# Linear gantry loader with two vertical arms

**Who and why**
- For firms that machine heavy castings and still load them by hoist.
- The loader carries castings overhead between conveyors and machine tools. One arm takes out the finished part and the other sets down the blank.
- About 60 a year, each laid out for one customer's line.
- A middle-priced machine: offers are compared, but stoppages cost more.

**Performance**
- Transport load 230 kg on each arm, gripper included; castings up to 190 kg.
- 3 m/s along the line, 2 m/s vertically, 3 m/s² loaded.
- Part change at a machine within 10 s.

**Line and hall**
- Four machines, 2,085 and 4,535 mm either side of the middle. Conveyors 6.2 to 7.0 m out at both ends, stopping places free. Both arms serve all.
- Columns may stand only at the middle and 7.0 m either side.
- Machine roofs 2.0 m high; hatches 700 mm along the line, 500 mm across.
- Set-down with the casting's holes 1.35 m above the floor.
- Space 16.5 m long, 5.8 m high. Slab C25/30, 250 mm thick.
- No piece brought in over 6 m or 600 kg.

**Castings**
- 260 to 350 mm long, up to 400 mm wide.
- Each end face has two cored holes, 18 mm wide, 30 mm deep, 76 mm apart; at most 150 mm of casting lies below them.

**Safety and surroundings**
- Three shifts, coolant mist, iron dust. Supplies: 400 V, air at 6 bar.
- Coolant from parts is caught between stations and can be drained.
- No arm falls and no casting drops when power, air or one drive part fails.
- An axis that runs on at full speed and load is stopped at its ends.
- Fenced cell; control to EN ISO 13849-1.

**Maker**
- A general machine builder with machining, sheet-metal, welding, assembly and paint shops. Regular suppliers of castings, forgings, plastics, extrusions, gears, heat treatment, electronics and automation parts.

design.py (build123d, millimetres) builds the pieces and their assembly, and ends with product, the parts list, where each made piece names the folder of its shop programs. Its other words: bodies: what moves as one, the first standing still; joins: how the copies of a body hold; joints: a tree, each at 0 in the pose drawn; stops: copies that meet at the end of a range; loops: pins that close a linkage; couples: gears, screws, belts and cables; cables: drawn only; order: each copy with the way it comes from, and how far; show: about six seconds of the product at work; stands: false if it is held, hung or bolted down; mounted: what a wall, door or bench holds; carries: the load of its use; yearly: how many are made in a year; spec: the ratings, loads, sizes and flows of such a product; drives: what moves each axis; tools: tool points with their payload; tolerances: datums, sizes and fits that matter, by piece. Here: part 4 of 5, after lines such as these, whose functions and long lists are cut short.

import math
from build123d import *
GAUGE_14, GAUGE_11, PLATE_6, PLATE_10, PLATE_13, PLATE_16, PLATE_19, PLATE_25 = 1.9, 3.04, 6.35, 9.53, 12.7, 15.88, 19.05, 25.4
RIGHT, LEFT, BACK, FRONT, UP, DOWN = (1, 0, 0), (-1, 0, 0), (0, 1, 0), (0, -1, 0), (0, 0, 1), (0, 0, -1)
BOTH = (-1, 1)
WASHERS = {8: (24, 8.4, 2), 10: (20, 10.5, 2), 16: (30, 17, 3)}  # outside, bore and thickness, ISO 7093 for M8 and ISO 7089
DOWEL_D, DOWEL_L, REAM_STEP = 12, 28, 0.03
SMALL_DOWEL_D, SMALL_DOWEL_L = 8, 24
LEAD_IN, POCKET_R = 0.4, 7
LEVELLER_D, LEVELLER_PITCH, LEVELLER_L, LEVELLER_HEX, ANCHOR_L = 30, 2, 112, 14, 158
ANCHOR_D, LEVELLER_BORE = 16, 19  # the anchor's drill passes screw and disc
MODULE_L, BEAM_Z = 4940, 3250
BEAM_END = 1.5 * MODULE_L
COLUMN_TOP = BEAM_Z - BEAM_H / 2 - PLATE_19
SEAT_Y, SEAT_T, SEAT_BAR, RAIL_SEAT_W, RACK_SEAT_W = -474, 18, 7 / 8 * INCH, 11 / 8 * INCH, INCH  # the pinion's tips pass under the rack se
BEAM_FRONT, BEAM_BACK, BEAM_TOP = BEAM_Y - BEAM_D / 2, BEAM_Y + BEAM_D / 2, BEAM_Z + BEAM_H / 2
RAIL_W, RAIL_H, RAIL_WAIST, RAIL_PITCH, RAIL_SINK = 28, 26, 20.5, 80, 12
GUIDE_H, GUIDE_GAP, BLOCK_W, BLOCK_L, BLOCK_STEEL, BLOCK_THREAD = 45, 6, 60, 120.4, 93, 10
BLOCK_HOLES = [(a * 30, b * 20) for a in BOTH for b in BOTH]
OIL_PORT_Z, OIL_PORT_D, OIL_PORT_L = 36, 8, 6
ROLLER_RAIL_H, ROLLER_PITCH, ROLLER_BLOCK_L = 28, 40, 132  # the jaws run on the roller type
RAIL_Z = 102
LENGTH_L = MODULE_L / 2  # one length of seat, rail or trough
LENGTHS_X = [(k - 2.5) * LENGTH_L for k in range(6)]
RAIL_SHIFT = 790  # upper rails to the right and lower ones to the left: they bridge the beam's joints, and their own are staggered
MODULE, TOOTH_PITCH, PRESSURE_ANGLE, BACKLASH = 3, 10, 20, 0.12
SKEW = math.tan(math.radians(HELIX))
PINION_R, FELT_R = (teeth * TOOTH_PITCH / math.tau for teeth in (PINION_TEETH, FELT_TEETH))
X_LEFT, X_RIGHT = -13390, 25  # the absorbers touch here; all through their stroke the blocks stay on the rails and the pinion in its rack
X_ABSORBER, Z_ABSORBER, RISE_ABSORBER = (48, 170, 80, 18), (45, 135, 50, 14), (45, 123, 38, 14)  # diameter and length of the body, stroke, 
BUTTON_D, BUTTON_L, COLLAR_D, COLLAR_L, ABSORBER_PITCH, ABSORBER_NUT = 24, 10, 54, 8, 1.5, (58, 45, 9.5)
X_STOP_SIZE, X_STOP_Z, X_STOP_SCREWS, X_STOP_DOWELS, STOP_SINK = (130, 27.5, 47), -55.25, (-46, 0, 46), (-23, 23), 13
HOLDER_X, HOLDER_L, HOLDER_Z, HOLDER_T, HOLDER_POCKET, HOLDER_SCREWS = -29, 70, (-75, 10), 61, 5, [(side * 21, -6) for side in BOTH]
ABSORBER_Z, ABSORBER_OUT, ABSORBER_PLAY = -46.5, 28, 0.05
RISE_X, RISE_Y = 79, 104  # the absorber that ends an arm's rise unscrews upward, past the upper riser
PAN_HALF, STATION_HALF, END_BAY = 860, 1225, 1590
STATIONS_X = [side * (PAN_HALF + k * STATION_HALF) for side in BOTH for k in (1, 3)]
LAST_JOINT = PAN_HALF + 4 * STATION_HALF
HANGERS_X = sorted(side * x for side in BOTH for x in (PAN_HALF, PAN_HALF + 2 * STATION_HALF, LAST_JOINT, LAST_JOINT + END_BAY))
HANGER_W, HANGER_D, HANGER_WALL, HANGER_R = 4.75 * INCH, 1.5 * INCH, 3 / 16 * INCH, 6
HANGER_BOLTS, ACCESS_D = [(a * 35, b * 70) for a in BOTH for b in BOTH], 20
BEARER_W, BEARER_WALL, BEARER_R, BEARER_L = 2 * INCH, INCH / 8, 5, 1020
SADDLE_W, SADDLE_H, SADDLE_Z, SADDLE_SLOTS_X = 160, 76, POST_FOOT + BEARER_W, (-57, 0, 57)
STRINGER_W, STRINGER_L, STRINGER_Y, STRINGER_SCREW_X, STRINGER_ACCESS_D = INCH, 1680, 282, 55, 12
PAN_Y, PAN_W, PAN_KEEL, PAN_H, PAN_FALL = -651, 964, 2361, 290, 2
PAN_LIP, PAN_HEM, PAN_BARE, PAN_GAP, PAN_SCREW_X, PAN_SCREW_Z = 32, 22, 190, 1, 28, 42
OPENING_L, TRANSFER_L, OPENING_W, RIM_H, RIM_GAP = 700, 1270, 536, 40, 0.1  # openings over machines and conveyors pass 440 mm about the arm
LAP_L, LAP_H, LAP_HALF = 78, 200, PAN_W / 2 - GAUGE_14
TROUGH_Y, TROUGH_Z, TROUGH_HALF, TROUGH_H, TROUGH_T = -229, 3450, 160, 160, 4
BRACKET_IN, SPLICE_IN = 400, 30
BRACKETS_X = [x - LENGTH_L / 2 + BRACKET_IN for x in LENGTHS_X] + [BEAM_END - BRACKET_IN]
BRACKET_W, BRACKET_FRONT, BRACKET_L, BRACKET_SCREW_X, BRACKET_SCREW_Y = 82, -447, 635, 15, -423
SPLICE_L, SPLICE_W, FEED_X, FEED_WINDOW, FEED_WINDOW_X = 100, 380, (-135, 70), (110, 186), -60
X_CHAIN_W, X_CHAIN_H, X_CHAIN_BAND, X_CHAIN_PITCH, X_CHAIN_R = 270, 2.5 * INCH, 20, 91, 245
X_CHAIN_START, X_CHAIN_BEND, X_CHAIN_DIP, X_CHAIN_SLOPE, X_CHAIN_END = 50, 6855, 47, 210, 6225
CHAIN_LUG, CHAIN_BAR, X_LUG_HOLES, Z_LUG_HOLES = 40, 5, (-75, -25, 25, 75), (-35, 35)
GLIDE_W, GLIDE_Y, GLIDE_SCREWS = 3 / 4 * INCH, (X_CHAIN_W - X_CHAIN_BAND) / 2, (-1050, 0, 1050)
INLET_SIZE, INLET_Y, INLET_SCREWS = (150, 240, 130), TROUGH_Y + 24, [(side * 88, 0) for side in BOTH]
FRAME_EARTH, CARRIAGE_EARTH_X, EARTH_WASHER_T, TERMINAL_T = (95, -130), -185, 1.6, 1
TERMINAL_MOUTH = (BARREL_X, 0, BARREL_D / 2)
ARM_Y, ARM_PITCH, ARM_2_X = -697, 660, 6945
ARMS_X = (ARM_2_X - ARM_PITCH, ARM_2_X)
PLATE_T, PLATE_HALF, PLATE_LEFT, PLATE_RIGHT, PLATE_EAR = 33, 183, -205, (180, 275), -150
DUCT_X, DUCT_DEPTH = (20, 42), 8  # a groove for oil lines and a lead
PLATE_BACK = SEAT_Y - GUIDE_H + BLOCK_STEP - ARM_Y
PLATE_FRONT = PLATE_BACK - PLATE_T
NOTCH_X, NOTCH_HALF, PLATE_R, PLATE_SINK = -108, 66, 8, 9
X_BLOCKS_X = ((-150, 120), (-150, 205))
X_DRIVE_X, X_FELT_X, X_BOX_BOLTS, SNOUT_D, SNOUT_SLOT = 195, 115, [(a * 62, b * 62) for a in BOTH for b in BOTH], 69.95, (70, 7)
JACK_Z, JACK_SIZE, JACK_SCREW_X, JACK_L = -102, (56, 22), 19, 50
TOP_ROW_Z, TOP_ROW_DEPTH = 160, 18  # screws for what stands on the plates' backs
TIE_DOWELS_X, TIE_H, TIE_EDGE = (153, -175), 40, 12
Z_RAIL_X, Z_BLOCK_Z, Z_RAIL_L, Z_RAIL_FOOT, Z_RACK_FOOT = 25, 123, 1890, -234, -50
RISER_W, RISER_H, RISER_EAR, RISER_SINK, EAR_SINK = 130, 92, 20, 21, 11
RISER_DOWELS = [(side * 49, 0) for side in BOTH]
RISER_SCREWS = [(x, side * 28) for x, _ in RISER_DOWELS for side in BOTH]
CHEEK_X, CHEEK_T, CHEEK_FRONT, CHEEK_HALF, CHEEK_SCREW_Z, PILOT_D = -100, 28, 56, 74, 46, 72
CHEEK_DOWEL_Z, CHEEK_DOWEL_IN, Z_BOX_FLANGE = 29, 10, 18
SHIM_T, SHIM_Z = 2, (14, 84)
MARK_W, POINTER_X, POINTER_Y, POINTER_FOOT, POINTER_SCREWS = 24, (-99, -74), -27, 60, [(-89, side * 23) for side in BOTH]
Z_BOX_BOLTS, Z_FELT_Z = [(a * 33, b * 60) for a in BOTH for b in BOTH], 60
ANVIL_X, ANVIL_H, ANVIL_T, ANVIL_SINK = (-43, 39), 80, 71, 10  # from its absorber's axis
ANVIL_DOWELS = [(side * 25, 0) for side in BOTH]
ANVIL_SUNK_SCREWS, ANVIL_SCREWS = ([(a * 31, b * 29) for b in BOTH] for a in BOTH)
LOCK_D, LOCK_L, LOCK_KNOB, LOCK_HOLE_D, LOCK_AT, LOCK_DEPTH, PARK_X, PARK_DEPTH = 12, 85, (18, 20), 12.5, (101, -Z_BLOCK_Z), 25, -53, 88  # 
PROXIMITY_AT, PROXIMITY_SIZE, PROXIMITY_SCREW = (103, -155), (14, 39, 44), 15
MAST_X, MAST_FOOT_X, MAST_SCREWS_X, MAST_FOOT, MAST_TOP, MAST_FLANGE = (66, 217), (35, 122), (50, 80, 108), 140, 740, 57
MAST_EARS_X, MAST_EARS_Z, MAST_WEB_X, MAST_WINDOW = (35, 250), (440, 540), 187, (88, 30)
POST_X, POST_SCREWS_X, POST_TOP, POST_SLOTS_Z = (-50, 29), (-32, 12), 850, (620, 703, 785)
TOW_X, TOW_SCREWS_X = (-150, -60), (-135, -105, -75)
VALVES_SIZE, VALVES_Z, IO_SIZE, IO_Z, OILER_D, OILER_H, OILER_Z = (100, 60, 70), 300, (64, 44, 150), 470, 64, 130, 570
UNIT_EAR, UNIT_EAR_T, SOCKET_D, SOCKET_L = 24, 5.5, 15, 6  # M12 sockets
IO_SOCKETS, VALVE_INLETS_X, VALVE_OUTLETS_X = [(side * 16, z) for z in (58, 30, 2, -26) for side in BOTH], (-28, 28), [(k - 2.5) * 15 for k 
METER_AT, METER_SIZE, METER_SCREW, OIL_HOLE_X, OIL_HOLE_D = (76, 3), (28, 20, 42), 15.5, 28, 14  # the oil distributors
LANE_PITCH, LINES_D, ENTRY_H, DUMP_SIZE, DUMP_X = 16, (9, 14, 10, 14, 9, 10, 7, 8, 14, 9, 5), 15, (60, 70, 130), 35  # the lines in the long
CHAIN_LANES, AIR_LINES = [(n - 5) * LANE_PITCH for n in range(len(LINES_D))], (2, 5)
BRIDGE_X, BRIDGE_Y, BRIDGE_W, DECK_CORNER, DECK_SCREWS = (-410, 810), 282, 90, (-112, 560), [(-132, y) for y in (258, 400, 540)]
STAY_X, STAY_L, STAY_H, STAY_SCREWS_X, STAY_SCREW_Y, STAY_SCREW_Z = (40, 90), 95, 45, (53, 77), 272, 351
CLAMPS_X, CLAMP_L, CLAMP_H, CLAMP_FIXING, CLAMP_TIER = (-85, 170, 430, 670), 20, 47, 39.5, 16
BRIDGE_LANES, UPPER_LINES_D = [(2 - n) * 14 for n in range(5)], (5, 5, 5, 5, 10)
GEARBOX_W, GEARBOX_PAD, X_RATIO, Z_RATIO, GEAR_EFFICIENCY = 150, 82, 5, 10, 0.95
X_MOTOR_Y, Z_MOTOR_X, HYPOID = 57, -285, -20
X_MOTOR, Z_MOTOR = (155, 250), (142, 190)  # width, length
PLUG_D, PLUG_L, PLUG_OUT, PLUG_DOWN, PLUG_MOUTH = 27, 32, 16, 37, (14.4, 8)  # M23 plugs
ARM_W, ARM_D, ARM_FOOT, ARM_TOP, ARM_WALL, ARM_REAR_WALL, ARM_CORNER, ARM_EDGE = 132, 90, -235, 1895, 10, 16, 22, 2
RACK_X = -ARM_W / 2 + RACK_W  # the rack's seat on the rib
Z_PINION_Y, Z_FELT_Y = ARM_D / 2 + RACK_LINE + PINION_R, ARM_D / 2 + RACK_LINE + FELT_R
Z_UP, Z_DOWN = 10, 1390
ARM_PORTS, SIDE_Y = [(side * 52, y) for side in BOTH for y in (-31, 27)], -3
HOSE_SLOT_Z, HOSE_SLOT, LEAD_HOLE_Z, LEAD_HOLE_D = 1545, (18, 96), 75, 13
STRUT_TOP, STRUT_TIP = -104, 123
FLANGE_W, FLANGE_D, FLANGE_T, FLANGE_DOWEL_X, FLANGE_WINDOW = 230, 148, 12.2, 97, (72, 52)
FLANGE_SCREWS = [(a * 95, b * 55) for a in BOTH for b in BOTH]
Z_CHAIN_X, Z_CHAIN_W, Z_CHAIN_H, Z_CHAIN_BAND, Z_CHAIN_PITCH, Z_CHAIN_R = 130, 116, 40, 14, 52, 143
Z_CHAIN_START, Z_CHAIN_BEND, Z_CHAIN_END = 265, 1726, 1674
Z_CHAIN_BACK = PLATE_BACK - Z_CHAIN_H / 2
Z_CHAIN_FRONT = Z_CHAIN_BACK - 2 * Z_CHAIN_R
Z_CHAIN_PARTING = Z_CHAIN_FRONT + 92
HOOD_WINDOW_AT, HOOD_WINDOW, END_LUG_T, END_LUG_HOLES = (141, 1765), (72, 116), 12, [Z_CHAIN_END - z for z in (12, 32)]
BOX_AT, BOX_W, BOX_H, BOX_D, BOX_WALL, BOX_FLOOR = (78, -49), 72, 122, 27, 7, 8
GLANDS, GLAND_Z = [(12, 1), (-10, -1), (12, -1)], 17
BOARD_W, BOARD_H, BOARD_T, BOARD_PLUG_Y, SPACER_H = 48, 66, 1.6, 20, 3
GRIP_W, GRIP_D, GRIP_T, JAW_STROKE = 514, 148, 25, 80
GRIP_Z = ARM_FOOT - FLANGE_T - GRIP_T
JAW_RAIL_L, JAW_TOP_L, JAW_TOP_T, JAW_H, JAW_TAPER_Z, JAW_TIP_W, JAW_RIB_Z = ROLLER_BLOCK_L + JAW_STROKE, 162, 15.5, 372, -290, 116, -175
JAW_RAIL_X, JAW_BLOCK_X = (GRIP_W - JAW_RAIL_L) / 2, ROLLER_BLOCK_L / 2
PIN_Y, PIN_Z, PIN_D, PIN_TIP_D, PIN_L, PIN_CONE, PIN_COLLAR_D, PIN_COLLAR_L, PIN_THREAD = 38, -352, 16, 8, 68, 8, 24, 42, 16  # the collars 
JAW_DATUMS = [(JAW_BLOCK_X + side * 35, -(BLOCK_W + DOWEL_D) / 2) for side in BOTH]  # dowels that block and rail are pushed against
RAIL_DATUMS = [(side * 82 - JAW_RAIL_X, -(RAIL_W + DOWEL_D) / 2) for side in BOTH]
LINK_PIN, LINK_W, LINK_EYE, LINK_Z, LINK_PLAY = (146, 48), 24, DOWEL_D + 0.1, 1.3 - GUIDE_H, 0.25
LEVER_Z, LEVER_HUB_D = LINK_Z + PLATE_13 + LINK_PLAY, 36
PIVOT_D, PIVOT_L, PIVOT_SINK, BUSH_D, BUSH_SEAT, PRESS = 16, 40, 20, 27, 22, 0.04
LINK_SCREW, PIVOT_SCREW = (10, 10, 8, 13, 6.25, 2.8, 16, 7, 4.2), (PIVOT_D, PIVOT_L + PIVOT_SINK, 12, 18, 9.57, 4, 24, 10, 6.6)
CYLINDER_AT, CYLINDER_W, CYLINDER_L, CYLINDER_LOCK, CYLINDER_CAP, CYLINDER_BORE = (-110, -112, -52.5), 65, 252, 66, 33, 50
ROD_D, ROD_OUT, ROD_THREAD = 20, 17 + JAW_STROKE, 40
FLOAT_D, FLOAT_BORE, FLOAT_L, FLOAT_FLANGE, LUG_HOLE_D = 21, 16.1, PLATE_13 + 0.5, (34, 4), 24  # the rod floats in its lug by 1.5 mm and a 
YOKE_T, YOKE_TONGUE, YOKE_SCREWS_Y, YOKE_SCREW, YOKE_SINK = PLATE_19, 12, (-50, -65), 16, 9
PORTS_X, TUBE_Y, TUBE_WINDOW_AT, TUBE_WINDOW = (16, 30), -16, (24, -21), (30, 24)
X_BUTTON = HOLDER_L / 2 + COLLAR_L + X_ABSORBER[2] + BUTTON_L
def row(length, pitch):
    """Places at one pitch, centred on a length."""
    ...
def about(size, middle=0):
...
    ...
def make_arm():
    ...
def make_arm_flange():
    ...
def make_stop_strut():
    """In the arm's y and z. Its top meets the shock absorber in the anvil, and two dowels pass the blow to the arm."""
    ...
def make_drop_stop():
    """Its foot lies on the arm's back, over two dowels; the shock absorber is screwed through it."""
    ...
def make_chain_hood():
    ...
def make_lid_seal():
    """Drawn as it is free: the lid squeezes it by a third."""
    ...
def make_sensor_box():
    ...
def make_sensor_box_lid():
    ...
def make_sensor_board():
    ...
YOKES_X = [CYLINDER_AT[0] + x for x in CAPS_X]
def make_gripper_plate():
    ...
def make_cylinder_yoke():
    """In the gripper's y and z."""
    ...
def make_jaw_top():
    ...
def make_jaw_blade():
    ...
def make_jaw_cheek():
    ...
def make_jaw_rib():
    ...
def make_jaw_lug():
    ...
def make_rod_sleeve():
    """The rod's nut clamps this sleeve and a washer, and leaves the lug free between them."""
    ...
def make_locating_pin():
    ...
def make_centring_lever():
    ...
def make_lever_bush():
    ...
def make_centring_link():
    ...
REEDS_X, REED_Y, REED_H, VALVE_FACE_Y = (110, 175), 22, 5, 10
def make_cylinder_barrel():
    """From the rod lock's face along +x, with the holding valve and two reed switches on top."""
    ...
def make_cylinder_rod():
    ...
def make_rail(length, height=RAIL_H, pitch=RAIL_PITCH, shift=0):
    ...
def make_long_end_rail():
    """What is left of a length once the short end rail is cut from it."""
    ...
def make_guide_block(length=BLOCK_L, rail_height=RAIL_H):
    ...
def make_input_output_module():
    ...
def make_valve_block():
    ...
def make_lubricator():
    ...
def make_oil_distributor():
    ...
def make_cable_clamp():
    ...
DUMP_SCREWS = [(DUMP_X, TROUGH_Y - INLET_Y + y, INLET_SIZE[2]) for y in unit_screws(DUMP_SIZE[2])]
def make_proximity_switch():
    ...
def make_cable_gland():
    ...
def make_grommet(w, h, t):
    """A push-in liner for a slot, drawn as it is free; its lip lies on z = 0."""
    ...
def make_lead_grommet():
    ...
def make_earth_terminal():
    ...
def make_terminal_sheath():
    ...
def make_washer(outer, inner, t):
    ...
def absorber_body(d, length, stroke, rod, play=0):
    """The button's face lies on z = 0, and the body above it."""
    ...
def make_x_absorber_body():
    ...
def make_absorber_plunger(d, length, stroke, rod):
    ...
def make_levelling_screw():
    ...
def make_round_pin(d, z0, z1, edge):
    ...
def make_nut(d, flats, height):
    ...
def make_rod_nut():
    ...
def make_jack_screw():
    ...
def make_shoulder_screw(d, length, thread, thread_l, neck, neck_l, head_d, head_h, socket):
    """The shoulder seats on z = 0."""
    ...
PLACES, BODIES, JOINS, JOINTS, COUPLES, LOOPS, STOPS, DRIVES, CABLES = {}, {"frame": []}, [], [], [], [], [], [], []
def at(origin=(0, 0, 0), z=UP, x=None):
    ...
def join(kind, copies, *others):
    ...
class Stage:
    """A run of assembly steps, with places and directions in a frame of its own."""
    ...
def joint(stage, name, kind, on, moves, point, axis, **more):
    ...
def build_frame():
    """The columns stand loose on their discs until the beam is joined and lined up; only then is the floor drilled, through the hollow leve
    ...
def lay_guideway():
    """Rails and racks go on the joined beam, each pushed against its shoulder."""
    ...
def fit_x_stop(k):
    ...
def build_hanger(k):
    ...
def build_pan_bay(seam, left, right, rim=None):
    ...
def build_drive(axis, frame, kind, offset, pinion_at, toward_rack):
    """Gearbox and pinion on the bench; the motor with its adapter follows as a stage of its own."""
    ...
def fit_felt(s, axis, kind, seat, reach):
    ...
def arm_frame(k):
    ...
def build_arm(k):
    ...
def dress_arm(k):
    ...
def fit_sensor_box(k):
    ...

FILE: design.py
def build_slide(k):
    """One half of the carriage with its arm and Z drive, built on a stand."""
    s, axis = Stage(f"slide {k + 1}", arm_frame(k), "carriage"), f"Z{k + 1}"
    plate = s.put(("Left", "Right")[k] + " carriage plate", at((0, PLATE_BACK, 0), FRONT))
    s.dowels([(Z_RAIL_X + x, PLATE_FRONT + DOWEL_L / 2, side * Z_BLOCK_Z) for side in BOTH for x, _ in RISER_DOWELS], FRONT, plate)
    s.dowels([(TIE_DOWELS_X[k], PLATE_BACK + PLATE_10 - DOWEL_L, TOP_ROW_Z)], BACK, plate)
    s.put("Guide block", [at((x, SEAT_Y - ARM_Y, side * RAIL_Z), FRONT, inward) for x, inward in zip(X_BLOCKS_X[k], (RIGHT, LEFT)) for side in BOTH], BACK)
    s.screws(8, 30, [(x, PLATE_FRONT + PLATE_SINK, z) for x, z in x_block_screws(k)], FRONT)
    for side in BOTH:
        r = Stage(f"riser {k + 1} {'upper' if side > 0 else 'lower'}", s.frame * at((Z_RAIL_X, PLATE_FRONT, side * Z_BLOCK_Z), FRONT), "carriage")
        riser = r.put("Guide riser", Pos())
        r.put("Guide block", at((0, 0, RISER_T + GUIDE_H), DOWN, (0, -side, 0)))
        r.screws(8, 45, [(y, x, RISER_SINK) for x, y in BLOCK_HOLES], DOWN)
        s.fit(r, FRONT)
        s.screws(10, 30, [(Z_RAIL_X + x, PLATE_FRONT - RISER_EAR + EAR_SINK, side * Z_BLOCK_Z + z) for x, z in RISER_SCREWS], FRONT)
    s.dowels([(RISE_X + x, PLATE_FRONT + DOWEL_L / 2, z) for x, z in ANVIL_DOWELS], FRONT, plate)
    anvil = Stage(f"anvil {k + 1}", s.frame * Pos(RISE_X, 0, 0), "carriage")
    anvil.put("Buffer anvil", at((0, PLATE_FRONT, 0), FRONT))
    rise = anvil.step([anvil.place(f"Rise absorber {part}", Pos(0, RISE_Y, STRUT_TOP + Z_UP)) for part in ("plunger", "body")], UP, 150)
    anvil.put("Absorber nut", Pos(0, RISE_Y, ANVIL_H / 2), UP, 50)
    s.fit(anvil, FRONT)
    for length, seat, places in ((80, ANVIL_T - ANVIL_SINK, ANVIL_SUNK_SCREWS), (90, ANVIL_T, ANVIL_SCREWS)):
        s.screws(10, length, [(RISE_X + x, PLATE_FRONT - seat, z) for x, z in places], FRONT)
    join("rests", s.put("Locking pin", Pos(PARK_X, PLATE_BACK - PLATE_T / 2, PLATE_HALF - LOCK_L), UP, LOCK_L + 10), plate)
    s.fit(build_arm(k), DOWN, ARM_TOP + PLATE_HALF + 20)
    steps, upper, lower = dress_arm(k)
    s.steps += steps
    # The safety controller lets an arm down only over an opening in the pan.
    joint(s, axis, "slide", "carriage", f"arm {k + 1}", (Z_RAIL_X, ARM_D / 2 + RAIL_H / 2, 0), UP, range=[-Z_DOWN, Z_UP])
    STOPS.extend([{"joint": axis, "at": Z_UP, "between": [lower, rise[0]]}, {"joint": axis, "at": -Z_DOWN, "between": [upper, riser[0]]}])
    s.put("Proximity switch", at((PROXIMITY_AT[0], PLATE_FRONT, PROXIMITY_AT[1]), FRONT), RIGHT)
    s.screws(4, 50, [(PROXIMITY_AT[0], PLATE_FRONT - PROXIMITY_SIZE[1], PROXIMITY_AT[1] + side * PROXIMITY_SCREW) for side in BOTH], FRONT)
    gearbox, motor = build_drive(axis, s.frame * at((Z_MOTOR_X, Z_PINION_Y, 0), RIGHT), "Z", HYPOID, Z_PINION_AT, LEFT)
    s.fit(gearbox, path=[(-34, 0, -34 * SKEW), (-150, 0, 0)])
    edge = CHEEK_X + CHEEK_T / 2
    s.put("Mesh shim", at((edge, PLATE_FRONT, 0), FRONT), UP, 80)
    s.put("Mesh shim", at((edge, PLATE_FRONT, 0), FRONT, LEFT), DOWN, 80)
    s.dowels([(edge, PLATE_FRONT - SHIM_T - CHEEK_DOWEL_IN, side * CHEEK_DOWEL_Z) for side in BOTH], BACK, [f"Gearbox cheek-{k + 1}"])
    s.screws(12, 120, [(edge, CHEEK_FRONT, side * CHEEK_SCREW_Z) for side in BOTH], FRONT)
    s.put("Zero pointer", Pos(), FRONT, 110)
    s.screws(5, 12, [(x, CHEEK_FRONT - GAUGE_14, z) for x, z in POINTER_SCREWS], FRONT)
    s.steps += motor.steps
    s.put("Oil distributor", at((METER_AT[0], PLATE_BACK, METER_AT[1]), BACK), BACK)
    s.screws(5, 30, [(METER_AT[0], PLATE_BACK + METER_SIZE[1], METER_AT[1] + side * METER_SCREW) for side in BOTH], BACK)
    end, floor, axis_y = BOTH[k], PLATE_BACK - HOLDER_POCKET, PLATE_BACK + ABSORBER_OUT
    s.put("Buffer holder", at((HOLDER_X, floor, 0), BACK, LEFT), BACK)
    s.screws(12, 70, [(HOLDER_X + x, floor + HOLDER_T - STOP_SINK, z) for x, z in HOLDER_SCREWS], BACK)
    button = at((HOLDER_X + end * X_BUTTON, axis_y, ABSORBER_Z), (-end, 0, 0))
    absorber = s.step([s.place(f"Absorber {part} X", button) for part in ("plunger", "body")], (end, 0, 0), X_ABSORBER[1])
    s.screws(8, 35, [(HOLDER_X, axis_y, ABSORBER_Z + (X_ABSORBER[0] - ABSORBER_PLAY) / 2 + 35)], UP)
    STOPS.append({"joint": "X", "at": (X_LEFT, X_RIGHT)[k], "between": [absorber[0], f"X stop-{k + 1}"]})
    if k:
        fit_felt(s, "X", "X", at((X_FELT_X, PLATE_BACK, PINION_R - FELT_R), BACK, UP), X_FELT_OUT)
    return s


def dress_slide(k):
    s = Stage("", arm_frame(k), "carriage")
    rear = PLATE_BACK + PLATE_10

    def bolt_on(piece, place, screws, t):
        s.put(piece, place, BACK, 30)
        s.screws(8, 25, [(x, PLATE_BACK + t, TOP_ROW_Z) for x in screws], BACK)

    def mount(piece, x, y, z, height):
        s.put(piece, at((x, y, z), BACK, LEFT), BACK, 30)
        s.screws(5, 12, [(x, y + UNIT_EAR_T, z + dz) for dz in unit_screws(height)], BACK)

    bolt_on("Chain mast", Pos(0, PLATE_BACK, 0), MAST_SCREWS_X, PLATE_10)
    join("press", s.put("Mast grommet", at((Z_CHAIN_X, rear, MAST_WINDOW_Z), BACK), BACK, 20), [f"Chain mast-{k + 1}"])
    mount("Valve block", Z_CHAIN_X, rear, VALVES_Z, VALVES_SIZE[2])
    s.put("Bridge stay", Pos(0, rear, 0), BACK, 30)
    s.screws(6, 14, [(x, rear + PLATE_6, STAY_SCREW_Z) for x in STAY_SCREWS_X], BACK)
    if k:
        mount("Lubricator", Z_CHAIN_X, rear, OILER_Z, OILER_H)
        gearbox, motor = build_drive("X", s.frame * at((X_DRIVE_X, X_MOTOR_Y, 0), BACK, LEFT), "X", 0, X_PINION_AT, BACK)
        s.put("Jack block", at((X_DRIVE_X, PLATE_FRONT, JACK_Z), FRONT), FRONT)
        s.screws(6, 30, [(X_DRIVE_X + side * JACK_SCREW_X, PLATE_FRONT - PLATE_19, JACK_Z) for side in BOTH], FRONT)
        s.fit(gearbox, path=[(0, 0, -2 * MODULE - LEAD_IN), (0, -350, 0)])
        jack = Stage("jack screw", s.frame * Pos(X_DRIVE_X, PLATE_FRONT - PLATE_19 / 2, 0), s.body)
        jack.put("Jack screw", at((0, 0, -GEARBOX_W / 2 - JACK_L), DOWN))
        jack.put("Nut M8", at((0, 0, JACK_Z - JACK_SIZE[1] / 2), DOWN), UP, JACK_L)
        s.fit(jack, DOWN, JACK_L)
        flange = PLATE_FRONT - X_BOX_FLANGE
        for side in BOTH:
            s.put("Washer M10", [at((X_DRIVE_X + x, flange, z), FRONT) for x, z in X_BOX_BOLTS if side * z > 0], (0, 0, side), 25)
        s.screws(10, 45, [(X_DRIVE_X + x, flange - WASHERS[10][2], z) for x, z in X_BOX_BOLTS], FRONT)
        s.steps += motor.steps
    else:
        bolt_on("Carriage tie", at((0, rear, TOP_ROW_Z), FRONT), TIE_HOLES, PLATE_10)
        bolt_on("Service post", at((0, rear, 0), FRONT), POST_SCREWS_X, PLATE_10)
        mount("Input output module", sum(POST_X) / 2, rear, IO_Z, IO_SIZE[2])
        bolt_on("Tow arm", Pos(0, PLATE_BACK, 0), TOW_SCREWS_X, PLATE_13)
        s.earth(at((CARRIAGE_EARTH_X, PLATE_BACK, TOP_ROW_Z), BACK, UP))
    return s.steps


def fit_cable_bridge():
    s = Stage("", arm_frame(0) * Pos(0, 0, TOW_Z), "carriage")
    s.put("Cable bridge", Pos(), BACK, 100)
    for length, places in ((20, DECK_SCREWS), (16, BRIDGE_STAY_SCREWS)):
        s.screws(6, length, [(x, y, PLATE_10) for x, y in places], UP)
    s.put("Cable clamp", [Pos(x, BRIDGE_Y, PLATE_10) for x in CLAMPS_X])
    s.screws(5, 55, [(x, y, PLATE_10 + CLAMP_H) for x, y in BRIDGE_CLAMP_SCREWS], UP)
    return s.steps


def build_jaw(name, frame):
    s = Stage(name, frame, name)
    top = s.put("Jaw top", Pos())
    blade = s.put("Jaw blade", at(z=RIGHT), DOWN)
    rib = s.put("Jaw rib", Pos(0, 0, JAW_RIB_Z), RIGHT)
    join("weld", blade, top, rib)
    cheeks = s.put("Jaw cheek", [at((0, side * (GRIP_D - PLATE_10) / 2, 0), FRONT) for side in BOTH], RIGHT, 170)
    join("weld", cheeks, top, blade)
    join("weld", s.put("Jaw lug", at((GRIP_W / 2 + CYLINDER_AT[0] - ROD_OUT - FLOAT_FLANGE[1] - PLATE_13, 0, 0), RIGHT), FRONT), top, cheeks[:1])
    s.dowels([(x, y, -DOWEL_L / 2) for x, y in (LINK_PIN, *JAW_DATUMS)], UP, top)
    return s


def build_gripper(k):
    """Two like halves, turned half a turn about the middle; a lever and two links keep the jaws centred."""
    n, arm, lever = k + 1, f"arm {k + 1}", f"lever {k + 1}"
    s = Stage(f"gripper {n}", arm_frame(k) * Pos(0, 0, GRIP_Z), arm)
    halves = [(0, f"grip {n}", f"left jaw {n}", f"left link {n}"), (180, f"grip {n} right", f"right jaw {n}", f"right link {n}")]
    tip = Vector(-JAW_STROKE / 2, LINK_PIN[1], LINK_Z)
    pin = Vector(LINK_PIN[0] - GRIP_W / 2, LINK_PIN[1], tip.Z)
    plate = s.put("Gripper plate", Pos())
    s.dowels([(side * FLANGE_DOWEL_X, 0, GRIP_T + FLANGE_T - DOWEL_L) for side in BOTH], UP, plate)
    s.dowels([(side * x, side * y, GRIP_T - DOWEL_L) for side in BOTH for x, y in RAIL_DATUMS], UP, plate)
    linkage = Stage(f"linkage {n}", s.frame, lever)
    join("press", linkage.put("Centring lever", at((0, 0, LEVER_Z), UP, (tip.X, tip.Y, 0))), linkage.put("Lever bush", Pos(), UP, 30))
    joint(s, lever, "hinge", arm, lever, (0, 0, LEVER_Z), UP)
    for turn, slide, jaw, link in halves:
        h, g = s.turned(turn), linkage.turned(turn)
        g.put("Centring link", at(tip, UP, pin - tip), DOWN, 20, link)
        g.put("Link screw", Pos(tip + (0, 0, PLATE_13)), UP, 30, link)
        h.put("Jaw rail", at((-JAW_RAIL_X, 0, 0), DOWN), DOWN)
        h.screws(8, 30, [(x - JAW_RAIL_X, 0, RAIL_SINK - ROLLER_RAIL_H) for x in row(JAW_RAIL_L, ROLLER_PITCH)], DOWN)
        h.put("Jaw block", at((JAW_BLOCK_X - GRIP_W / 2, 0, 0), DOWN, LEFT), LEFT, ROLLER_BLOCK_L + 10, jaw)
        h.put("Cylinder yoke", [at((x, 0, 0), RIGHT) for x in YOKES_X], DOWN)
        h.screws(6, 25, [(x, y, GRIP_T - YOKE_SINK) for x in YOKES_X for y in YOKE_SCREWS_Y], UP)
    s.fit(linkage, DOWN, 60)
    s.put("Pivot screw", at((0, 0, PIVOT_SINK), DOWN), DOWN, 90)
    s.put("Nut M12", Pos(0, 0, GRIP_T), UP, 30)
    for turn, slide, jaw, link in halves:
        h = s.turned(turn)
        weldment = build_jaw(jaw, h.frame * Pos(-GRIP_W / 2, 0, -GUIDE_H))
        h.fit(weldment, DOWN)
        h.screws(8, 25, [(JAW_BLOCK_X - GRIP_W / 2 + x, y, -GUIDE_H - JAW_TOP_T) for x, y in BLOCK_HOLES], DOWN, jaw, clear=JAW_H)
        seats = [Vector(-GRIP_W / 2, side * PIN_Y, PIN_Z - GUIDE_H) for side in BOTH]
        h.put("Locating pin", [at(p + (PLATE_10, 0, 0), RIGHT) for p in seats], RIGHT, 30, jaw)
        h.bolts(8, 16, seats, LEFT, jaw)
        joint(h, slide, "slide", arm, jaw, (-JAW_RAIL_X, 0, -RAIL_H / 2), RIGHT, **({} if turn else {"range": [0, JAW_STROKE]}))
        joint(h, link, "hinge", lever, link, tip + (0, 0, PLATE_13), UP)
        LOOPS.append({"between": [link, jaw], "at": h.point(pin + (0, 0, PLATE_13 / 2)), "axis": UP})
    for turn, slide, jaw, link in halves:
        h = s.turned(turn)
        c, shoulder = Stage(f"cylinder of {jaw}", h.frame, arm), at(Vector(CYLINDER_AT) - (ROD_OUT, 0, 0), LEFT)
        cylinder = c.step([c.place("Cylinder barrel", Pos(CYLINDER_AT)), c.place("Cylinder rod", Pos(CYLINDER_AT), jaw)], UP, 60)
        c.put("Rod sleeve", shoulder, LEFT, ROD_THREAD + 5, jaw)
        h.fit(c, path=[(ROD_THREAD - FLOAT_FLANGE[1] + 0.5, 0, 0), (0, 0, -30), (0, -80, 0)])
        h.screws(6, 45, [(x, CYLINDER_AT[1] + b * YOKE_SCREW, GRIP_T - YOKE_SINK) for x in YOKES_X for b in BOTH], UP)
        for piece, z in (("Washer M16", 0), ("Rod nut", WASHERS[16][2])):
            h.put(piece, shoulder * Pos(0, 0, FLOAT_FLANGE[1] + FLOAT_L + z), LEFT, 30, jaw)
        if not turn:
            STOPS.extend({"joint": slide, "at": end, "between": cylinder} for end in (0, JAW_STROKE))
            # The force on each jaw: the other jaw has a like cylinder on the same valve, and the brake is the rod lock
            DRIVES.append({"joint": slide, "by": cylinder, "rated": 990, "peak": 990, "speed": 120, "brake": True})
    return s


def build_gantry():
    s = Stage("gantry")
    s.steps += build_frame() + lay_guideway()
    joint(s, "X", "slide", "frame", "carriage", (sum(ARMS_X) / 2, SEAT_Y - RAIL_H / 2, BEAM_Z + RAIL_Z), RIGHT, range=[X_LEFT, X_RIGHT])
    slides, (left_stop, right_stop) = ([build(k) for k in range(len(ARMS_X))] for build in (build_slide, fit_x_stop))
    s.steps += right_stop
    for slide, x in zip(slides[::-1], ARMS_X[::-1]):
        s.fit(slide, LEFT, BEAM_END + x + 300)
    s.steps += left_stop
    for k, x in enumerate(ARMS_X):
        s.fit(build_gripper(k), DOWN, 60)
        for u, v in FLANGE_SCREWS:
            s.screws(10, 35, [(x + u, ARM_Y + v, BEAM_Z + ARM_FOOT)], UP, f"arm {k + 1}")
        s.steps += fit_sensor_box(k)
    for k in range(len(ARMS_X)):
        s.steps += dress_slide(k)
    s.steps += fit_cable_bridge()

    bracket_screws = [(x + side * BRACKET_SCREW_X, BRACKET_SCREW_Y) for x in BRACKETS_X for side in BOTH]
    s.put("Bracket sleeve", [Pos(x, y, BEAM_TOP) for x, y in bracket_screws], UP, 30)
    s.put("Trough bracket", [Pos(x, BRACKET_FRONT, BEAM_TOP) for x in BRACKETS_X], UP, 64)
    s.screws(10, 80, [(x, y, TROUGH_Z) for x, y in bracket_screws], UP)
    toe = TROUGH_Z + TROUGH_T
    for first in (0, 1):
        sides = [at((x, TROUGH_Y + side * TROUGH_HALF, TROUGH_Z), UP, (side, 0, 0)) for x in LENGTHS_X[first::2] for side in BOTH]
        s.put("Trough side", sides, UP, 10)
    s.screws(6, 10, [(x, TROUGH_Y + y, toe) for x in BRACKETS_X for y in TOES_Y], UP)
    seams = [x + LENGTH_L / 2 for x in LENGTHS_X[:-1]]
    s.put("Trough splice", [Pos(x, TROUGH_Y, TROUGH_Z - PLATE_6) for x in seams if x], DOWN, 20)
    s.put("Feed plate", Pos(0, TROUGH_Y, TROUGH_Z - PLATE_6), DOWN, 20)
    s.screws(6, 10, [(x + side * SPLICE_IN, TROUGH_Y + y, toe) for x in seams for side in BOTH for y in TOES_Y], UP)
    glides = [(x, TROUGH_Y + side * GLIDE_Y) for x in LENGTHS_X if x < 0 for side in BOTH]
    s.put("Glide bar", [Pos(x, y, toe) for x, y in glides], UP, 170)
    s.screws(6, 20, [(x + u, y, TROUGH_Z) for x, y in glides for u in GLIDE_SCREWS], DOWN)
    deck = COLUMN_TOP + PLATE_19
    inlet = Stage("inlet", Pos(0, INLET_Y, deck))
    inlet.put("Connector box", Pos())
    inlet.put("Dump valve", Pos(DUMP_X, TROUGH_Y - INLET_Y, INLET_SIZE[2]))
    inlet.screws(5, 12, [(x, y, z + UNIT_EAR_T) for x, y, z in DUMP_SCREWS], UP)
    s.fit(inlet, BACK, 500)
    s.screws(6, 14, [(x, INLET_Y + y, deck + CHAIN_BAR) for x, y in INLET_SCREWS], UP)
    s.earth(at((*FRAME_EARTH, deck), UP, FRONT))
    s.lay("Long chain run", "Long chain loop", Pos(0, TROUGH_Y, 0), "carriage")
    s.screws(6, 16, [(X_CHAIN_START - CHAIN_LUG / 2, TROUGH_Y + y, toe + CHAIN_BAR) for y in X_LUG_HOLES], UP)
    s.screws(6, 14, [(X_CHAIN_END - CHAIN_LUG / 2, TROUGH_Y + y, BEAM_Z + TOW_Z + CHAIN_BAR) for y in X_LUG_HOLES], UP, "carriage")
    for k in range(len(ARMS_X)):
        c = Stage("", arm_frame(k) * Pos(Z_CHAIN_X, 0, 0), "carriage")
        c.lay("Arm chain run", "Arm chain loop", Pos(), f"arm {k + 1}")
        c.screws(6, 20, [(x, PLATE_BACK + PLATE_10, Z_CHAIN_START - CHAIN_LUG / 2) for x in Z_LUG_HOLES], BACK)
        c.screws(6, 14, [(END_LUG_X + GAUGE_11, Z_CHAIN_FRONT, z) for z in END_LUG_HOLES], RIGHT, f"arm {k + 1}")
        s.steps += c.steps

    for k in range(len(HANGERS_X)):
        s.fit(build_hanger(k), DOWN, 300)
    s.screws(10, 20, [(c + x, BEAM_BACK + HANGER_WALL, BEAM_Z + z) for c in HANGERS_X for x, z in HANGER_BOLTS], BACK)
    short_bays = [(0, PAN_HALF)] + [(side * (LAST_JOINT + END_BAY / 2), END_BAY / 2) for side in BOTH]
    s.put("Pan stringer", [Pos(x, PAN_Y + side * STRINGER_Y, SADDLE_Z + PLATE_6 + STRINGER_W / 2) for x, _ in short_bays for side in BOTH])
    s.screws(6, 10, [(x + a * (half - STRINGER_SCREW_X), PAN_Y + b * STRINGER_Y, SADDLE_Z + PLATE_6 + BEARER_WALL) for x, half in short_bays for a in BOTH for b in BOTH], UP)
    end_seam = LAST_JOINT + PAN_HALF
    bays = [(0, "Pan half", "Pan half"), *[(x, "Pan station half", "Pan station half", "Opening rim") for x in STATIONS_X],
            (-end_seam, "Pan end", "Pan transfer half", "Long opening rim"), (end_seam, "Pan transfer half", "Pan end", "Long opening rim")]
    halves = []
    for bay in sorted(bays):
        stage = build_pan_bay(*bay)
        s.fit(stage, UP, 60)
        halves += [step["put"] for step in stage.steps[:2]]
    for k, x in reversed(list(enumerate(HANGERS_X[1:-1]))):
        lap = s.step([s.place("Pan lap", Pos(x, PAN_Y, PAN_KEEL + PAN_FLOOR))], None, 0, [(0, 0, RIM_H + 5), (-BEAM_END - LAP_L - x, 0, 0)])
        join("glue", lap, *halves[2 * k + 1:2 * k + 3])  # bedded in oil-proof adhesive sealant
    for length, sheets, hangers in ((10, 2, HANGERS_X[1:-1]), (8, 1, (HANGERS_X[0], HANGERS_X[-1]))):
        for side in BOTH:
            s.screws(6, length, [(x + a * PAN_SCREW_X, PAN_Y + side * (PAN_W / 2 - sheets * GAUGE_14), PAN_KEEL + PAN_SCREW_Z) for x in hangers for a in BOTH], (0, -side, 0))
    return s.steps


ORDER = build_gantry()


# ---------------------------------------------------------------- cables and hoses

POWER, FEEDBACK, SUPPLY, BUS, SIGNAL, LEAD = ((d, "black rubber") for d in (14, 9, 8, 7, 5, 4))
AIR, AIR_TUBE, OIL, EARTH = (10, "dark grey plastic"), (6, "dark grey plastic"), (4, "light grey plastic"), (5, "green plastic")
LANE_TURN_X, OIL_LINE_Z, OIL_ENTRY_Z = 6120, 305, PLATE_HALF + 24
LOWER_TIER = BEAM_Z + TOW_Z + X_CHAIN_H / 2
UPPER_TIER, LANES_Y = LOWER_TIER + CLAMP_TIER, [ARM_Y + BRIDGE_Y + y for y in BRIDGE_LANES]
DUCT_Y, DUCT_LANES = PLATE_BACK - DUCT_DEPTH / 2, (DUCT_X[0] + 4, (POST_X[1] + MAST_FOOT_X[0]) / 2, DUCT_X[1] - 4)
OIL_Y, METER_SIDES = SEAT_Y - ARM_Y - OIL_PORT_Z, about(METER_SIZE[0], METER_AT[0])


def run(body, points, frame=Location()):
    return [(body, (frame * Pos(Vector(p))).position) for p in points]


def cable(kind, corners):
    """Lays a cable along its corners; each sharp one is bent at three and a half diameters."""
    d, finish = kind
    legs, through = [b - a for (_, a), (_, b) in zip(corners, corners[1:])], []
    for (body, p), before, after in zip(corners, legs[:1] + legs, legs + legs[-1:]):
        u, v, turn = before.normalized(), after.normalized(), before.get_angle(after)
        back = min(3.5 * d * math.tan(math.radians(turn / 2)), 0.49 * before.length, 0.49 * after.length)
        stations = [(p, (before * before.length + after * after.length).normalized())] if turn < 25 else [(p - u * back, u), (p + v * back, v)]
        through += [[body, [round(c, 2) for c in q], [round(c, 4) for c in way]] for q, way in stations]
    CABLES.append({"d": d, "finish": finish, "through": through})


def motor_sockets(kind, copy):
    place = PLACES[f"Motor housing {kind}"][copy]
    return [place.position + mouth - Vector(way) * PLUG_MOUTH[1] for mouth, way in (motor_plugs(X_MOTOR, 1) if kind == "X" else motor_plugs(Z_MOTOR, -1))]


def io_socket(n):
    x, z = IO_SOCKETS[n]
    return arm_frame(0).position + Vector(sum(POST_X) / 2 + x, PLATE_BACK + PLATE_10 + IO_SIZE[1] + SOCKET_L, IO_Z + z)


VALVES_Y, VALVES_REACH = PLATE_BACK + PLATE_10 + VALVES_SIZE[1] / 2, VALVES_SIZE[2] / 2 + SOCKET_L


def valve_inlet(k, n):
    return arm_frame(k).position + Vector(Z_CHAIN_X + VALVE_INLETS_X[n], VALVES_Y, VALVES_Z + VALVES_REACH)


def lay_long_chain():
    """From the connector box through the long chain; the lines lie side by side, turn on the bridge's deck and follow its clamps."""
    line, level, top = x_chain_line(), LOWER_TIER, COLUMN_TOP + PLATE_19 + INLET_SIZE[2]
    valve_z, valve_reach = top + DUMP_SIZE[1] / 2, DUMP_SIZE[0] / 2 + SOCKET_L

    def feed(n, kind, x, *points):
        y = TROUGH_Y + CHAIN_LANES[n]
        start = [(DUMP_X - valve_reach, y, valve_z), (FEED_WINDOW_X, y, valve_z)] if n in AIR_LINES else [(FEED_WINDOW_X, y, top)]
        fixed = [*start, (FEED_WINDOW_X, y, line[0].Y), (line[0].X, y, line[0].Y)]
        cable(kind, run("frame", fixed) + run("carriage", [*[(p.X, y, p.Y) for p in line[1:]], (x, y, level), *points]))

    def cross(n, kind, leave_x, *points):
        x, (y, z) = LANE_TURN_X - n * LANE_PITCH, (LANES_Y[n], level) if n < len(LANES_Y) else (LANES_Y[-1], UPPER_TIER)
        feed(n, kind, x, (x, y, z), (leave_x, y, z), *points)

    (x_power, x_encoder), (z1_power, z1_encoder), (z2_power, z2_encoder) = motor_sockets("X", 0), motor_sockets("Z", 0), motor_sockets("Z", 1)
    air, past, lead_in = [valve_inlet(k, 1) for k in (0, 1)], x_encoder.X + 40, Vector(0, 45, 0)
    cross(0, FEEDBACK, x_encoder.X, x_encoder + lead_in, x_encoder)
    cross(1, POWER, ARMS_X[0] + BRIDGE_X[1], (past, LANES_Y[1], x_power.Z), (past, x_power.Y, x_power.Z), x_power)
    cross(2, AIR, air[1].X, (air[1].X, air[1].Y, level), air[1])
    cross(3, POWER, z2_power.X, z2_power + lead_in, z2_power)
    cross(4, FEEDBACK, z2_encoder.X, z2_encoder + lead_in, z2_encoder)
    cross(5, AIR, air[0].X - 70, (air[0].X, air[0].Y, UPPER_TIER), air[0])
    for n, kind, socket in ((6, BUS, io_socket(0)), (7, SUPPLY, io_socket(1))):
        y = TROUGH_Y + CHAIN_LANES[n]
        feed(n, kind, LANE_TURN_X, (LANE_TURN_X, y, socket.Z), (socket.X, y, socket.Z), socket)
    feed(8, POWER, z1_power.X, z1_power + lead_in, z1_power)
    feed(9, FEEDBACK, z1_encoder.X, (z1_encoder.X, LANES_Y[-1], level), z1_encoder + lead_in, z1_encoder)
    carriage, column = ((place * Pos(TERMINAL_MOUTH)).position for place in PLACES["Earth terminal"])
    under = level - CLAMP_TIER
    feed(10, EARTH, X_CHAIN_END - CHAIN_LUG, (carriage.X, TROUGH_Y + CHAIN_LANES[-1], under), (carriage.X, carriage.Y, under), carriage)
    side = INLET_SIZE[0] / 2
    cable(EARTH, run("frame", [column, column + (0, -35, 0), (side, column.Y - 45, column.Z + 15)]))
    cable(SIGNAL, run("frame", [(x, TROUGH_Y, z) for x, z in ((DUMP_X + valve_reach, valve_z), (side + 30, valve_z), (side + 30, top - 30), (side, top - 30))]))

def lay_carriage():
    """From the input and output module to the valves, the gearboxes' brakes and the lubricator, and oil from there to each slide."""
    def signal(n, lane, leave_x, *points):
        socket, y = io_socket(n), LANES_Y[lane]
        join_x = socket.X + math.copysign(40 + 1.5 * (socket.Z - io_socket(7).Z), leave_x - socket.X)
        cable(SIGNAL, run("carriage", [socket, (socket.X, y, socket.Z), (join_x, y, UPPER_TIER), (leave_x, y, UPPER_TIER), *points]))

    socket, inlets = io_socket(3), [valve_inlet(k, 0) for k in (0, 1)]
    cable(SIGNAL, run("carriage", [socket, (socket.X, LANES_Y[3], socket.Z), (inlets[0].X, LANES_Y[3], socket.Z), (inlets[0].X, inlets[0].Y, socket.Z), inlets[0]]))
    signal(5, 2, inlets[1].X, (inlets[1].X, inlets[1].Y, UPPER_TIER), inlets[1])
    brakes, over = [(place * Pos(BRAKE_SOCKET)).position for place in PLACES["Gearbox housing Z"]], UPPER_TIER + CLAMP_TIER
    signal(6, 0, X_CHAIN_END - CHAIN_LUG, (LANE_TURN_X, LANES_Y[0], UPPER_TIER), (LANE_TURN_X - 60, LANES_Y[0], over), (brakes[0].X, LANES_Y[0], over), (brakes[0].X, brakes[0].Y, LOWER_TIER), brakes[0])
    signal(7, 3, brakes[1].X, (brakes[1].X, brakes[1].Y, UPPER_TIER), brakes[1])
    foot = OILER_Z - OILER_H / 2
    plug = arm_frame(1).position + Vector(Z_CHAIN_X, PLATE_BACK + PLATE_10 + OILER_D + 4, foot + 20)
    signal(4, 1, plug.X, (plug.X, LANES_Y[1], plug.Z), plug)

    def oil(k, y, *points):
        x, inlet_y, z, shift = DUCT_LANES[0], OIL_Y + 8, METER_AT[1], ARMS_X[k] - ARMS_X[1]
        duct = [(x, DUCT_Y, OIL_ENTRY_Z), (x, DUCT_Y, z + 17), (x, inlet_y, z), (METER_SIDES[0], inlet_y, z)]
        fall = [(Z_CHAIN_X - 22, y, foot), (Z_CHAIN_X - 22, y, foot - 25), (x, y, foot - 55), (x, y, OIL_LINE_Z)]
        cable(OIL, run("carriage", [*fall, *[Vector(p) + (shift, 0, 0) for p in (*points, *duct)]], arm_frame(1)))

    y, between, front = PLATE_BACK + 46, MAST_X[1] + 30, PLATE_BACK - Z_CHAIN_H - 4
    oil(0, y, (between, y, OIL_LINE_Z), (between, front, OIL_LINE_Z), (MAST_X[0], front, OIL_ENTRY_Z))
    oil(1, PLATE_BACK + 30)


def lay_oil(k):
    """A slide's distributor meters oil to its four X blocks and two Z blocks, and to the felt pinions."""
    def oil(*points):
        cable(OIL, run("carriage", points, arm_frame(k)))

    x, z, reach = OIL_HOLE_X, METER_AT[1], BLOCK_L / 2 + OIL_PORT_L
    for side, block_x, lane, dz in zip(BOTH, X_BLOCKS_X[k], DUCT_LANES[::2], (9, 17)):
        port = block_x - side * reach
        oil((METER_SIDES[0], OIL_Y, z + dz), (lane, OIL_Y, z + dz), (lane, OIL_Y, RAIL_Z), (port, OIL_Y, RAIL_Z))
        oil((METER_SIDES[0], OIL_Y, z - dz), (lane, OIL_Y, z - dz), (lane, DUCT_Y, z - dz - 20), (lane, DUCT_Y, 20 - RAIL_Z), (lane, OIL_Y, -RAIL_Z), (port, OIL_Y, -RAIL_Z))
    y, between, collar, over = ARM_D / 2 + OIL_PORT_Z, RACK_X + 15, CHEEK_X + CHEEK_T + 4, Z_FELT_Z + 45
    for side in BOTH:
        level = z + side * 4.5
        oil((METER_SIDES[0], OIL_Y, level), (x, OIL_Y, level), (Z_RAIL_X, y, level), (Z_RAIL_X, y, side * (Z_BLOCK_Z - reach)))
    oil((METER_SIDES[0], OIL_Y, z), (x, OIL_Y, z), (x, y, z), (between, y, z), (between, y, over), (collar, Z_FELT_Y, over), (collar, Z_FELT_Y, Z_FELT_Z + FELT_COLLAR / 2))
    if k:
        oil((METER_SIDES[1], OIL_Y, PINION_R - FELT_R), (X_FELT_X - FELT_COLLAR / 2, OIL_Y, PINION_R - FELT_R))


def lay_arm(k):
    """Four air tubes and the signal cable run through the arm's chain and down inside the arm."""
    frame, arm = arm_frame(k), f"arm {k + 1}"
    outlets, start = [Z_CHAIN_X + x for x in VALVE_OUTLETS_X], VALVES_Z - VALVES_REACH
    gland_y, line = -ARM_D / 2 - GLAND_Z, z_chain_line()
    plugs = [[(BOX_AT[0] + x, gland_y, BOX_AT[1] + end * reach) for reach in (BOX_H / 2 + 24, BOARD_PLUG_Y + 3)] for x, end in GLANDS]

    def feed(n, kind, x, y, *points):
        lane, z = outlets[n + 1], HOSE_SLOT_Z + (n - 2) * 14
        rise = [(lane, VALVES_Y, start), (lane, VALVES_Y, MAST_WINDOW_Z), (lane, Z_CHAIN_BACK, MAST_WINDOW_Z)]
        standing, moving = ([(lane, p.X, p.Y) for p in line if side * p.X < side * Z_CHAIN_PARTING] for side in (-1, 1))
        fall = [(lane, Z_CHAIN_FRONT, z), (ARM_W / 2 + 28, SIDE_Y, z), (x, SIDE_Y, z), (x, y, z - 300)]
        cable(kind, run("carriage", rise + standing, frame) + run(arm, [*moving, *fall, *points], frame))

    x, out = ARM_W / 2 - 26, plugs[0][0][0]
    feed(0, SIGNAL, x, SIDE_Y, (x, SIDE_Y, LEAD_HOLE_Z), (out, SIDE_Y, LEAD_HOLE_Z), (out, gland_y, LEAD_HOLE_Z), *plugs[0])
    barrel_top = GRIP_Z + CYLINDER_AT[2] + CYLINDER_W / 2
    for n, x in enumerate(sorted((side * x for side in BOTH for x in PORTS_X), reverse=True)):
        side, z = math.copysign(1, x), barrel_top + 13
        feed(n + 1, AIR_TUBE, x, side * TUBE_Y, (x, side * TUBE_Y, z), (x, side * (CYLINDER_AT[1] + VALVE_FACE_Y), z))
    for reed, plug, rise in zip(REEDS_X, plugs[1:], (100, 85)):
        x, y = CYLINDER_AT[0] + reed, CYLINDER_AT[1] + REED_Y
        cable(LEAD, run(arm, [(x, y, barrel_top + REED_H), (x, y, barrel_top + rise), Vector(plug[0]) - (0, 0, 24), *plug], frame))
    (x, z), y, gap = PROXIMITY_AT, PLATE_BACK + 10, DUCT_LANES[1]
    duct = [(gap, y, z), (gap, DUCT_Y, z + 28), (gap, DUCT_Y, MAST_FOOT), (gap, y + 14, PLATE_HALF)]
    cable(LEAD, run("carriage", [(x, PLATE_FRONT, z), (x, y, z), *duct, (outlets[0], VALVES_Y, start - 30), (outlets[0], VALVES_Y, start)], frame))


lay_long_chain()
lay_carriage()
for arm_index in range(len(ARMS_X)):
    lay_arm(arm_index)
    lay_oil(arm_index)


def copies(piece, shape):
    return [place * shape for place in PLACES[piece]]


if __name__ == "__main__":
    assembly = Compound(children=[
        *copies("Floor anchor", make_round_pin(ANCHOR_D, -ANCHOR_L, 0, 0.6)),  # Floor anchor
        *copies("Floor disc", make_floor_disc()),  # Floor disc
        *copies("Foot plate", make_foot_plate()),  # Foot plate
        *copies("Column tube", make_column_tube()),  # Column tube
        *copies("Foot gusset", make_foot_gusset()),  # Foot gusset
        *copies("Gusset cover", make_gusset_cover()),  # Gusset cover
        *copies("Head plate", make_head_plate()),  # Head plate
        *copies("Head brace", make_head_brace()),  # Head brace
        *copies("Head upright", make_head_upright()),  # Head upright
        *copies("Head rib", make_head_rib()),  # Head rib
        *copies("Levelling screw", make_levelling_screw()),  # Levelling screw
        *copies("Lock nut", make_nut(LEVELLER_D, 46, LEVELLER_D / 2)),  # Lock nut
        *copies("Nut M12", make_nut(12, 18, 10.8)),  # Nut M12
        *copies("Nut M16", make_nut(16, 24, 14.8)),  # Nut M16
        *copies("Middle beam tube", make_middle_beam_tube()),  # Middle beam tube
        *copies("Rail seat", make_rail_seat()),  # Rail seat
        *copies("Rack seat", make_rack_seat()),  # Rack seat
        *copies("X rail", make_rail(LENGTH_L)),  # X rail
        *copies("Short end rail", make_rail(RAIL_SHIFT)),  # Short end rail
        *copies("Long end rail", make_long_end_rail()),  # Long end rail
        *copies("Joint bar", make_joint_bar()),  # Joint bar
        *copies("Left beam tube", make_left_beam_tube()),  # Left beam tube
        *copies("Right beam tube", make_right_beam_tube()),  # Right beam tube
        *copies("Joint plate", make_joint_plate()),  # Joint plate
        *copies("Joint shim", make_joint_shim()),  # Joint shim
        *copies("Dowel", make_round_pin(DOWEL_D, 0, DOWEL_L, 1.2)),  # Dowel
        *copies("Small dowel", make_round_pin(SMALL_DOWEL_D, 0, SMALL_DOWEL_L, 0.8)),  # Small dowel
        *copies("Long rack", make_long_rack()),  # Long rack
        *copies("Short rack", make_short_rack()),  # Short rack
        *copies("Left carriage plate", make_left_carriage_plate()),  # Left carriage plate
        *copies("Guide block", make_guide_block()),  # Guide block
        *copies("Guide riser", make_guide_riser()),  # Guide riser
        *copies("Buffer anvil", make_buffer_anvil()),  # Buffer anvil
        *copies("Locking pin", make_locking_pin()),  # Locking pin
        *copies("Arm", make_arm()),  # Arm
        *copies("Hose grommet", make_grommet(*HOSE_SLOT, ARM_WALL)),  # Hose grommet
        *copies("Lead grommet", make_lead_grommet()),  # Lead grommet
        *copies("Z rail", make_rail(Z_RAIL_L)),  # Z rail
        *copies("Arm flange", make_arm_flange()),  # Arm flange
        *copies("Zero mark", make_zero_mark()),  # Zero mark
        *copies("Drop stop", make_drop_stop()),  # Drop stop
        *copies("Absorber body Z", absorber_body(*Z_ABSORBER)),  # Absorber body Z
        *copies("Absorber plunger Z", make_absorber_plunger(*Z_ABSORBER)),  # Absorber plunger Z
        *copies("Absorber nut", ring(*ABSORBER_NUT)),  # Absorber nut
        *copies("Rise absorber body", absorber_body(*RISE_ABSORBER)),  # Rise absorber body
        *copies("Rise absorber plunger", make_absorber_plunger(*RISE_ABSORBER)),  # Rise absorber plunger
        *copies("Stop strut", make_stop_strut()),  # Stop strut
        *copies("Chain hood", make_chain_hood()),  # Chain hood
        *copies("Proximity switch", make_proximity_switch()),  # Proximity switch
        *copies("Gearbox input Z", make_gearbox_input()),  # Gearbox input Z
        *copies("Gearbox output Z", make_z_gearbox_output()),  # Gearbox output Z
        *copies("Gearbox housing Z", make_z_gearbox_housing()),  # Gearbox housing Z
        *copies("Gearbox brake Z", ring(*OUTPUT_BRAKE)),  # Gearbox brake Z
        *copies("Gearbox seal Z", make_gearbox_seal()),  # Gearbox seal Z
        *copies("Gearbox input bearing Z", ring(*INPUT_BEARING)),  # Gearbox input bearing Z
        *copies("Gearbox output bearing Z", ring(*OUTPUT_BEARING)),  # Gearbox output bearing Z
        *copies("Gearbox cheek", make_gearbox_cheek()),  # Gearbox cheek
        *copies("Mesh shim", make_mesh_shim()),  # Mesh shim
        *copies("Zero pointer", make_zero_pointer()),  # Zero pointer
        *copies("Felt pinion Z", make_felt_pinion()),  # Felt pinion Z
        *copies("Felt axle Z", make_felt_axle(Z_FELT_OUT)),  # Felt axle Z
        *copies("Pinion", make_pinion()),  # Pinion
        *copies("Pinion washer", make_pinion_washer()),  # Pinion washer
        *copies("Coupling", make_coupling()),  # Coupling
        *copies("Motor neck", make_motor_neck()),  # Motor neck
        *copies("Motor plate", make_motor_plate()),  # Motor plate
        *copies("Motor housing Z", make_z_motor_housing()),  # Motor housing Z
        *copies("Motor rotor Z", make_z_motor_rotor()),  # Motor rotor Z
        *copies("Motor stator Z", make_motor_stator(Z_MOTOR)),  # Motor stator Z
        *copies("Motor bearing Z", ring(*MOTOR_BEARING)),  # Motor bearing Z
        *copies("Motor brake Z", ring(*BRAKE)),  # Motor brake Z
        *copies("Motor encoder Z", ring(*ENCODER)),  # Motor encoder Z
        *copies("Buffer holder", make_buffer_holder()),  # Buffer holder
        *copies("Absorber body X", make_x_absorber_body()),  # Absorber body X
        *copies("Absorber plunger X", make_absorber_plunger(*X_ABSORBER)),  # Absorber plunger X
        *copies("Oil distributor", make_oil_distributor()),  # Oil distributor
        *copies("Right carriage plate", make_right_carriage_plate()),  # Right carriage plate
        *copies("Felt pinion X", make_felt_pinion()),  # Felt pinion X
        *copies("Felt axle X", make_felt_axle(X_FELT_OUT)),  # Felt axle X
        *copies("X stop", make_x_stop()),  # X stop
        *copies("Gripper plate", make_gripper_plate()),  # Gripper plate
        *copies("Centring lever", make_centring_lever()),  # Centring lever
        *copies("Lever bush", make_lever_bush()),  # Lever bush
        *copies("Centring link", make_centring_link()),  # Centring link
        *copies("Link screw", make_shoulder_screw(*LINK_SCREW)),  # Link screw
        *copies("Jaw rail", make_rail(JAW_RAIL_L, ROLLER_RAIL_H, ROLLER_PITCH)),  # Jaw rail
        *copies("Jaw block", make_guide_block(ROLLER_BLOCK_L, ROLLER_RAIL_H)),  # Jaw block
        *copies("Cylinder yoke", make_cylinder_yoke()),  # Cylinder yoke
        *copies("Pivot screw", make_shoulder_screw(*PIVOT_SCREW)),  # Pivot screw
        *copies("Jaw top", make_jaw_top()),  # Jaw top
        *copies("Jaw blade", make_jaw_blade()),  # Jaw blade
        *copies("Jaw rib", make_jaw_rib()),  # Jaw rib
        *copies("Jaw cheek", make_jaw_cheek()),  # Jaw cheek
        *copies("Jaw lug", make_jaw_lug()),  # Jaw lug
        *copies("Locating pin", make_locating_pin()),  # Locating pin
        *copies("Cylinder barrel", make_cylinder_barrel()),  # Cylinder barrel
        *copies("Cylinder rod", make_cylinder_rod()),  # Cylinder rod
        *copies("Rod sleeve", make_rod_sleeve()),  # Rod sleeve
        *copies("Rod nut", make_rod_nut()),  # Rod nut
        *copies("Sensor box", make_sensor_box()),  # Sensor box
        *copies("Sealing washer", make_washer(10, 5.3, 1)),  # Sealing washer
        *copies("Cable gland", make_cable_gland()),  # Cable gland
        *copies("Board spacer", ring(6, 3.2, SPACER_H)),  # Board spacer
        *copies("Sensor board", make_sensor_board()),  # Sensor board
        *copies("Lid seal", make_lid_seal()),  # Lid seal
        *copies("Sensor box lid", make_sensor_box_lid()),  # Sensor box lid
        *copies("Chain mast", make_chain_mast()),  # Chain mast
        *copies("Mast grommet", make_grommet(*MAST_WINDOW, PLATE_10)),  # Mast grommet
        *copies("Valve block", make_valve_block()),  # Valve block
        *copies("Carriage tie", make_carriage_tie()),  # Carriage tie
        *copies("Service post", make_service_post()),  # Service post
        *copies("Input output module", make_input_output_module()),  # Input output module
        *copies("Tow arm", make_tow_arm()),  # Tow arm
        *copies("Bridge stay", make_bridge_stay()),  # Bridge stay
        *copies("Cable bridge", make_cable_bridge()),  # Cable bridge
        *copies("Cable clamp", make_cable_clamp()),  # Cable clamp
        *copies("Earth washer", make_washer(16, 8.4, EARTH_WASHER_T)),  # Earth washer
        *copies("Earth terminal", make_earth_terminal()),  # Earth terminal
        *copies("Terminal sheath", make_terminal_sheath()),  # Terminal sheath
        *copies("Lubricator", make_lubricator()),  # Lubricator
        *copies("Jack block", make_jack_block()),  # Jack block
        *copies("Jack screw", make_jack_screw()),  # Jack screw
        *copies("Nut M8", make_nut(8, 13, 6.8)),  # Nut M8
        *copies("Gearbox input X", make_gearbox_input()),  # Gearbox input X
        *copies("Gearbox output X", make_x_gearbox_output()),  # Gearbox output X
        *copies("Gearbox housing X", make_x_gearbox_housing()),  # Gearbox housing X
        *copies("Gearbox seal X", make_gearbox_seal()),  # Gearbox seal X
        *copies("Gearbox input bearing X", ring(*INPUT_BEARING)),  # Gearbox input bearing X
        *copies("Gearbox output bearing X", ring(*OUTPUT_BEARING)),  # Gearbox output bearing X
        *copies("Motor housing X", make_x_motor_housing()),  # Motor housing X
        *copies("Motor rotor X", make_x_motor_rotor()),  # Motor rotor X
        *copies("Motor stator X", make_motor_stator(X_MOTOR)),  # Motor stator X
        *copies("Motor bearing X", ring(*MOTOR_BEARING)),  # Motor bearing X
        *copies("Motor brake X", ring(*BRAKE)),  # Motor brake X
        *copies("Motor encoder X", ring(*ENCODER)),  # Motor encoder X
        *copies("Bracket sleeve", make_bracket_sleeve()),  # Bracket sleeve
        *copies("Trough bracket", make_trough_bracket()),  # Trough bracket
        *copies("Trough side", make_trough_side()),  # Trough side
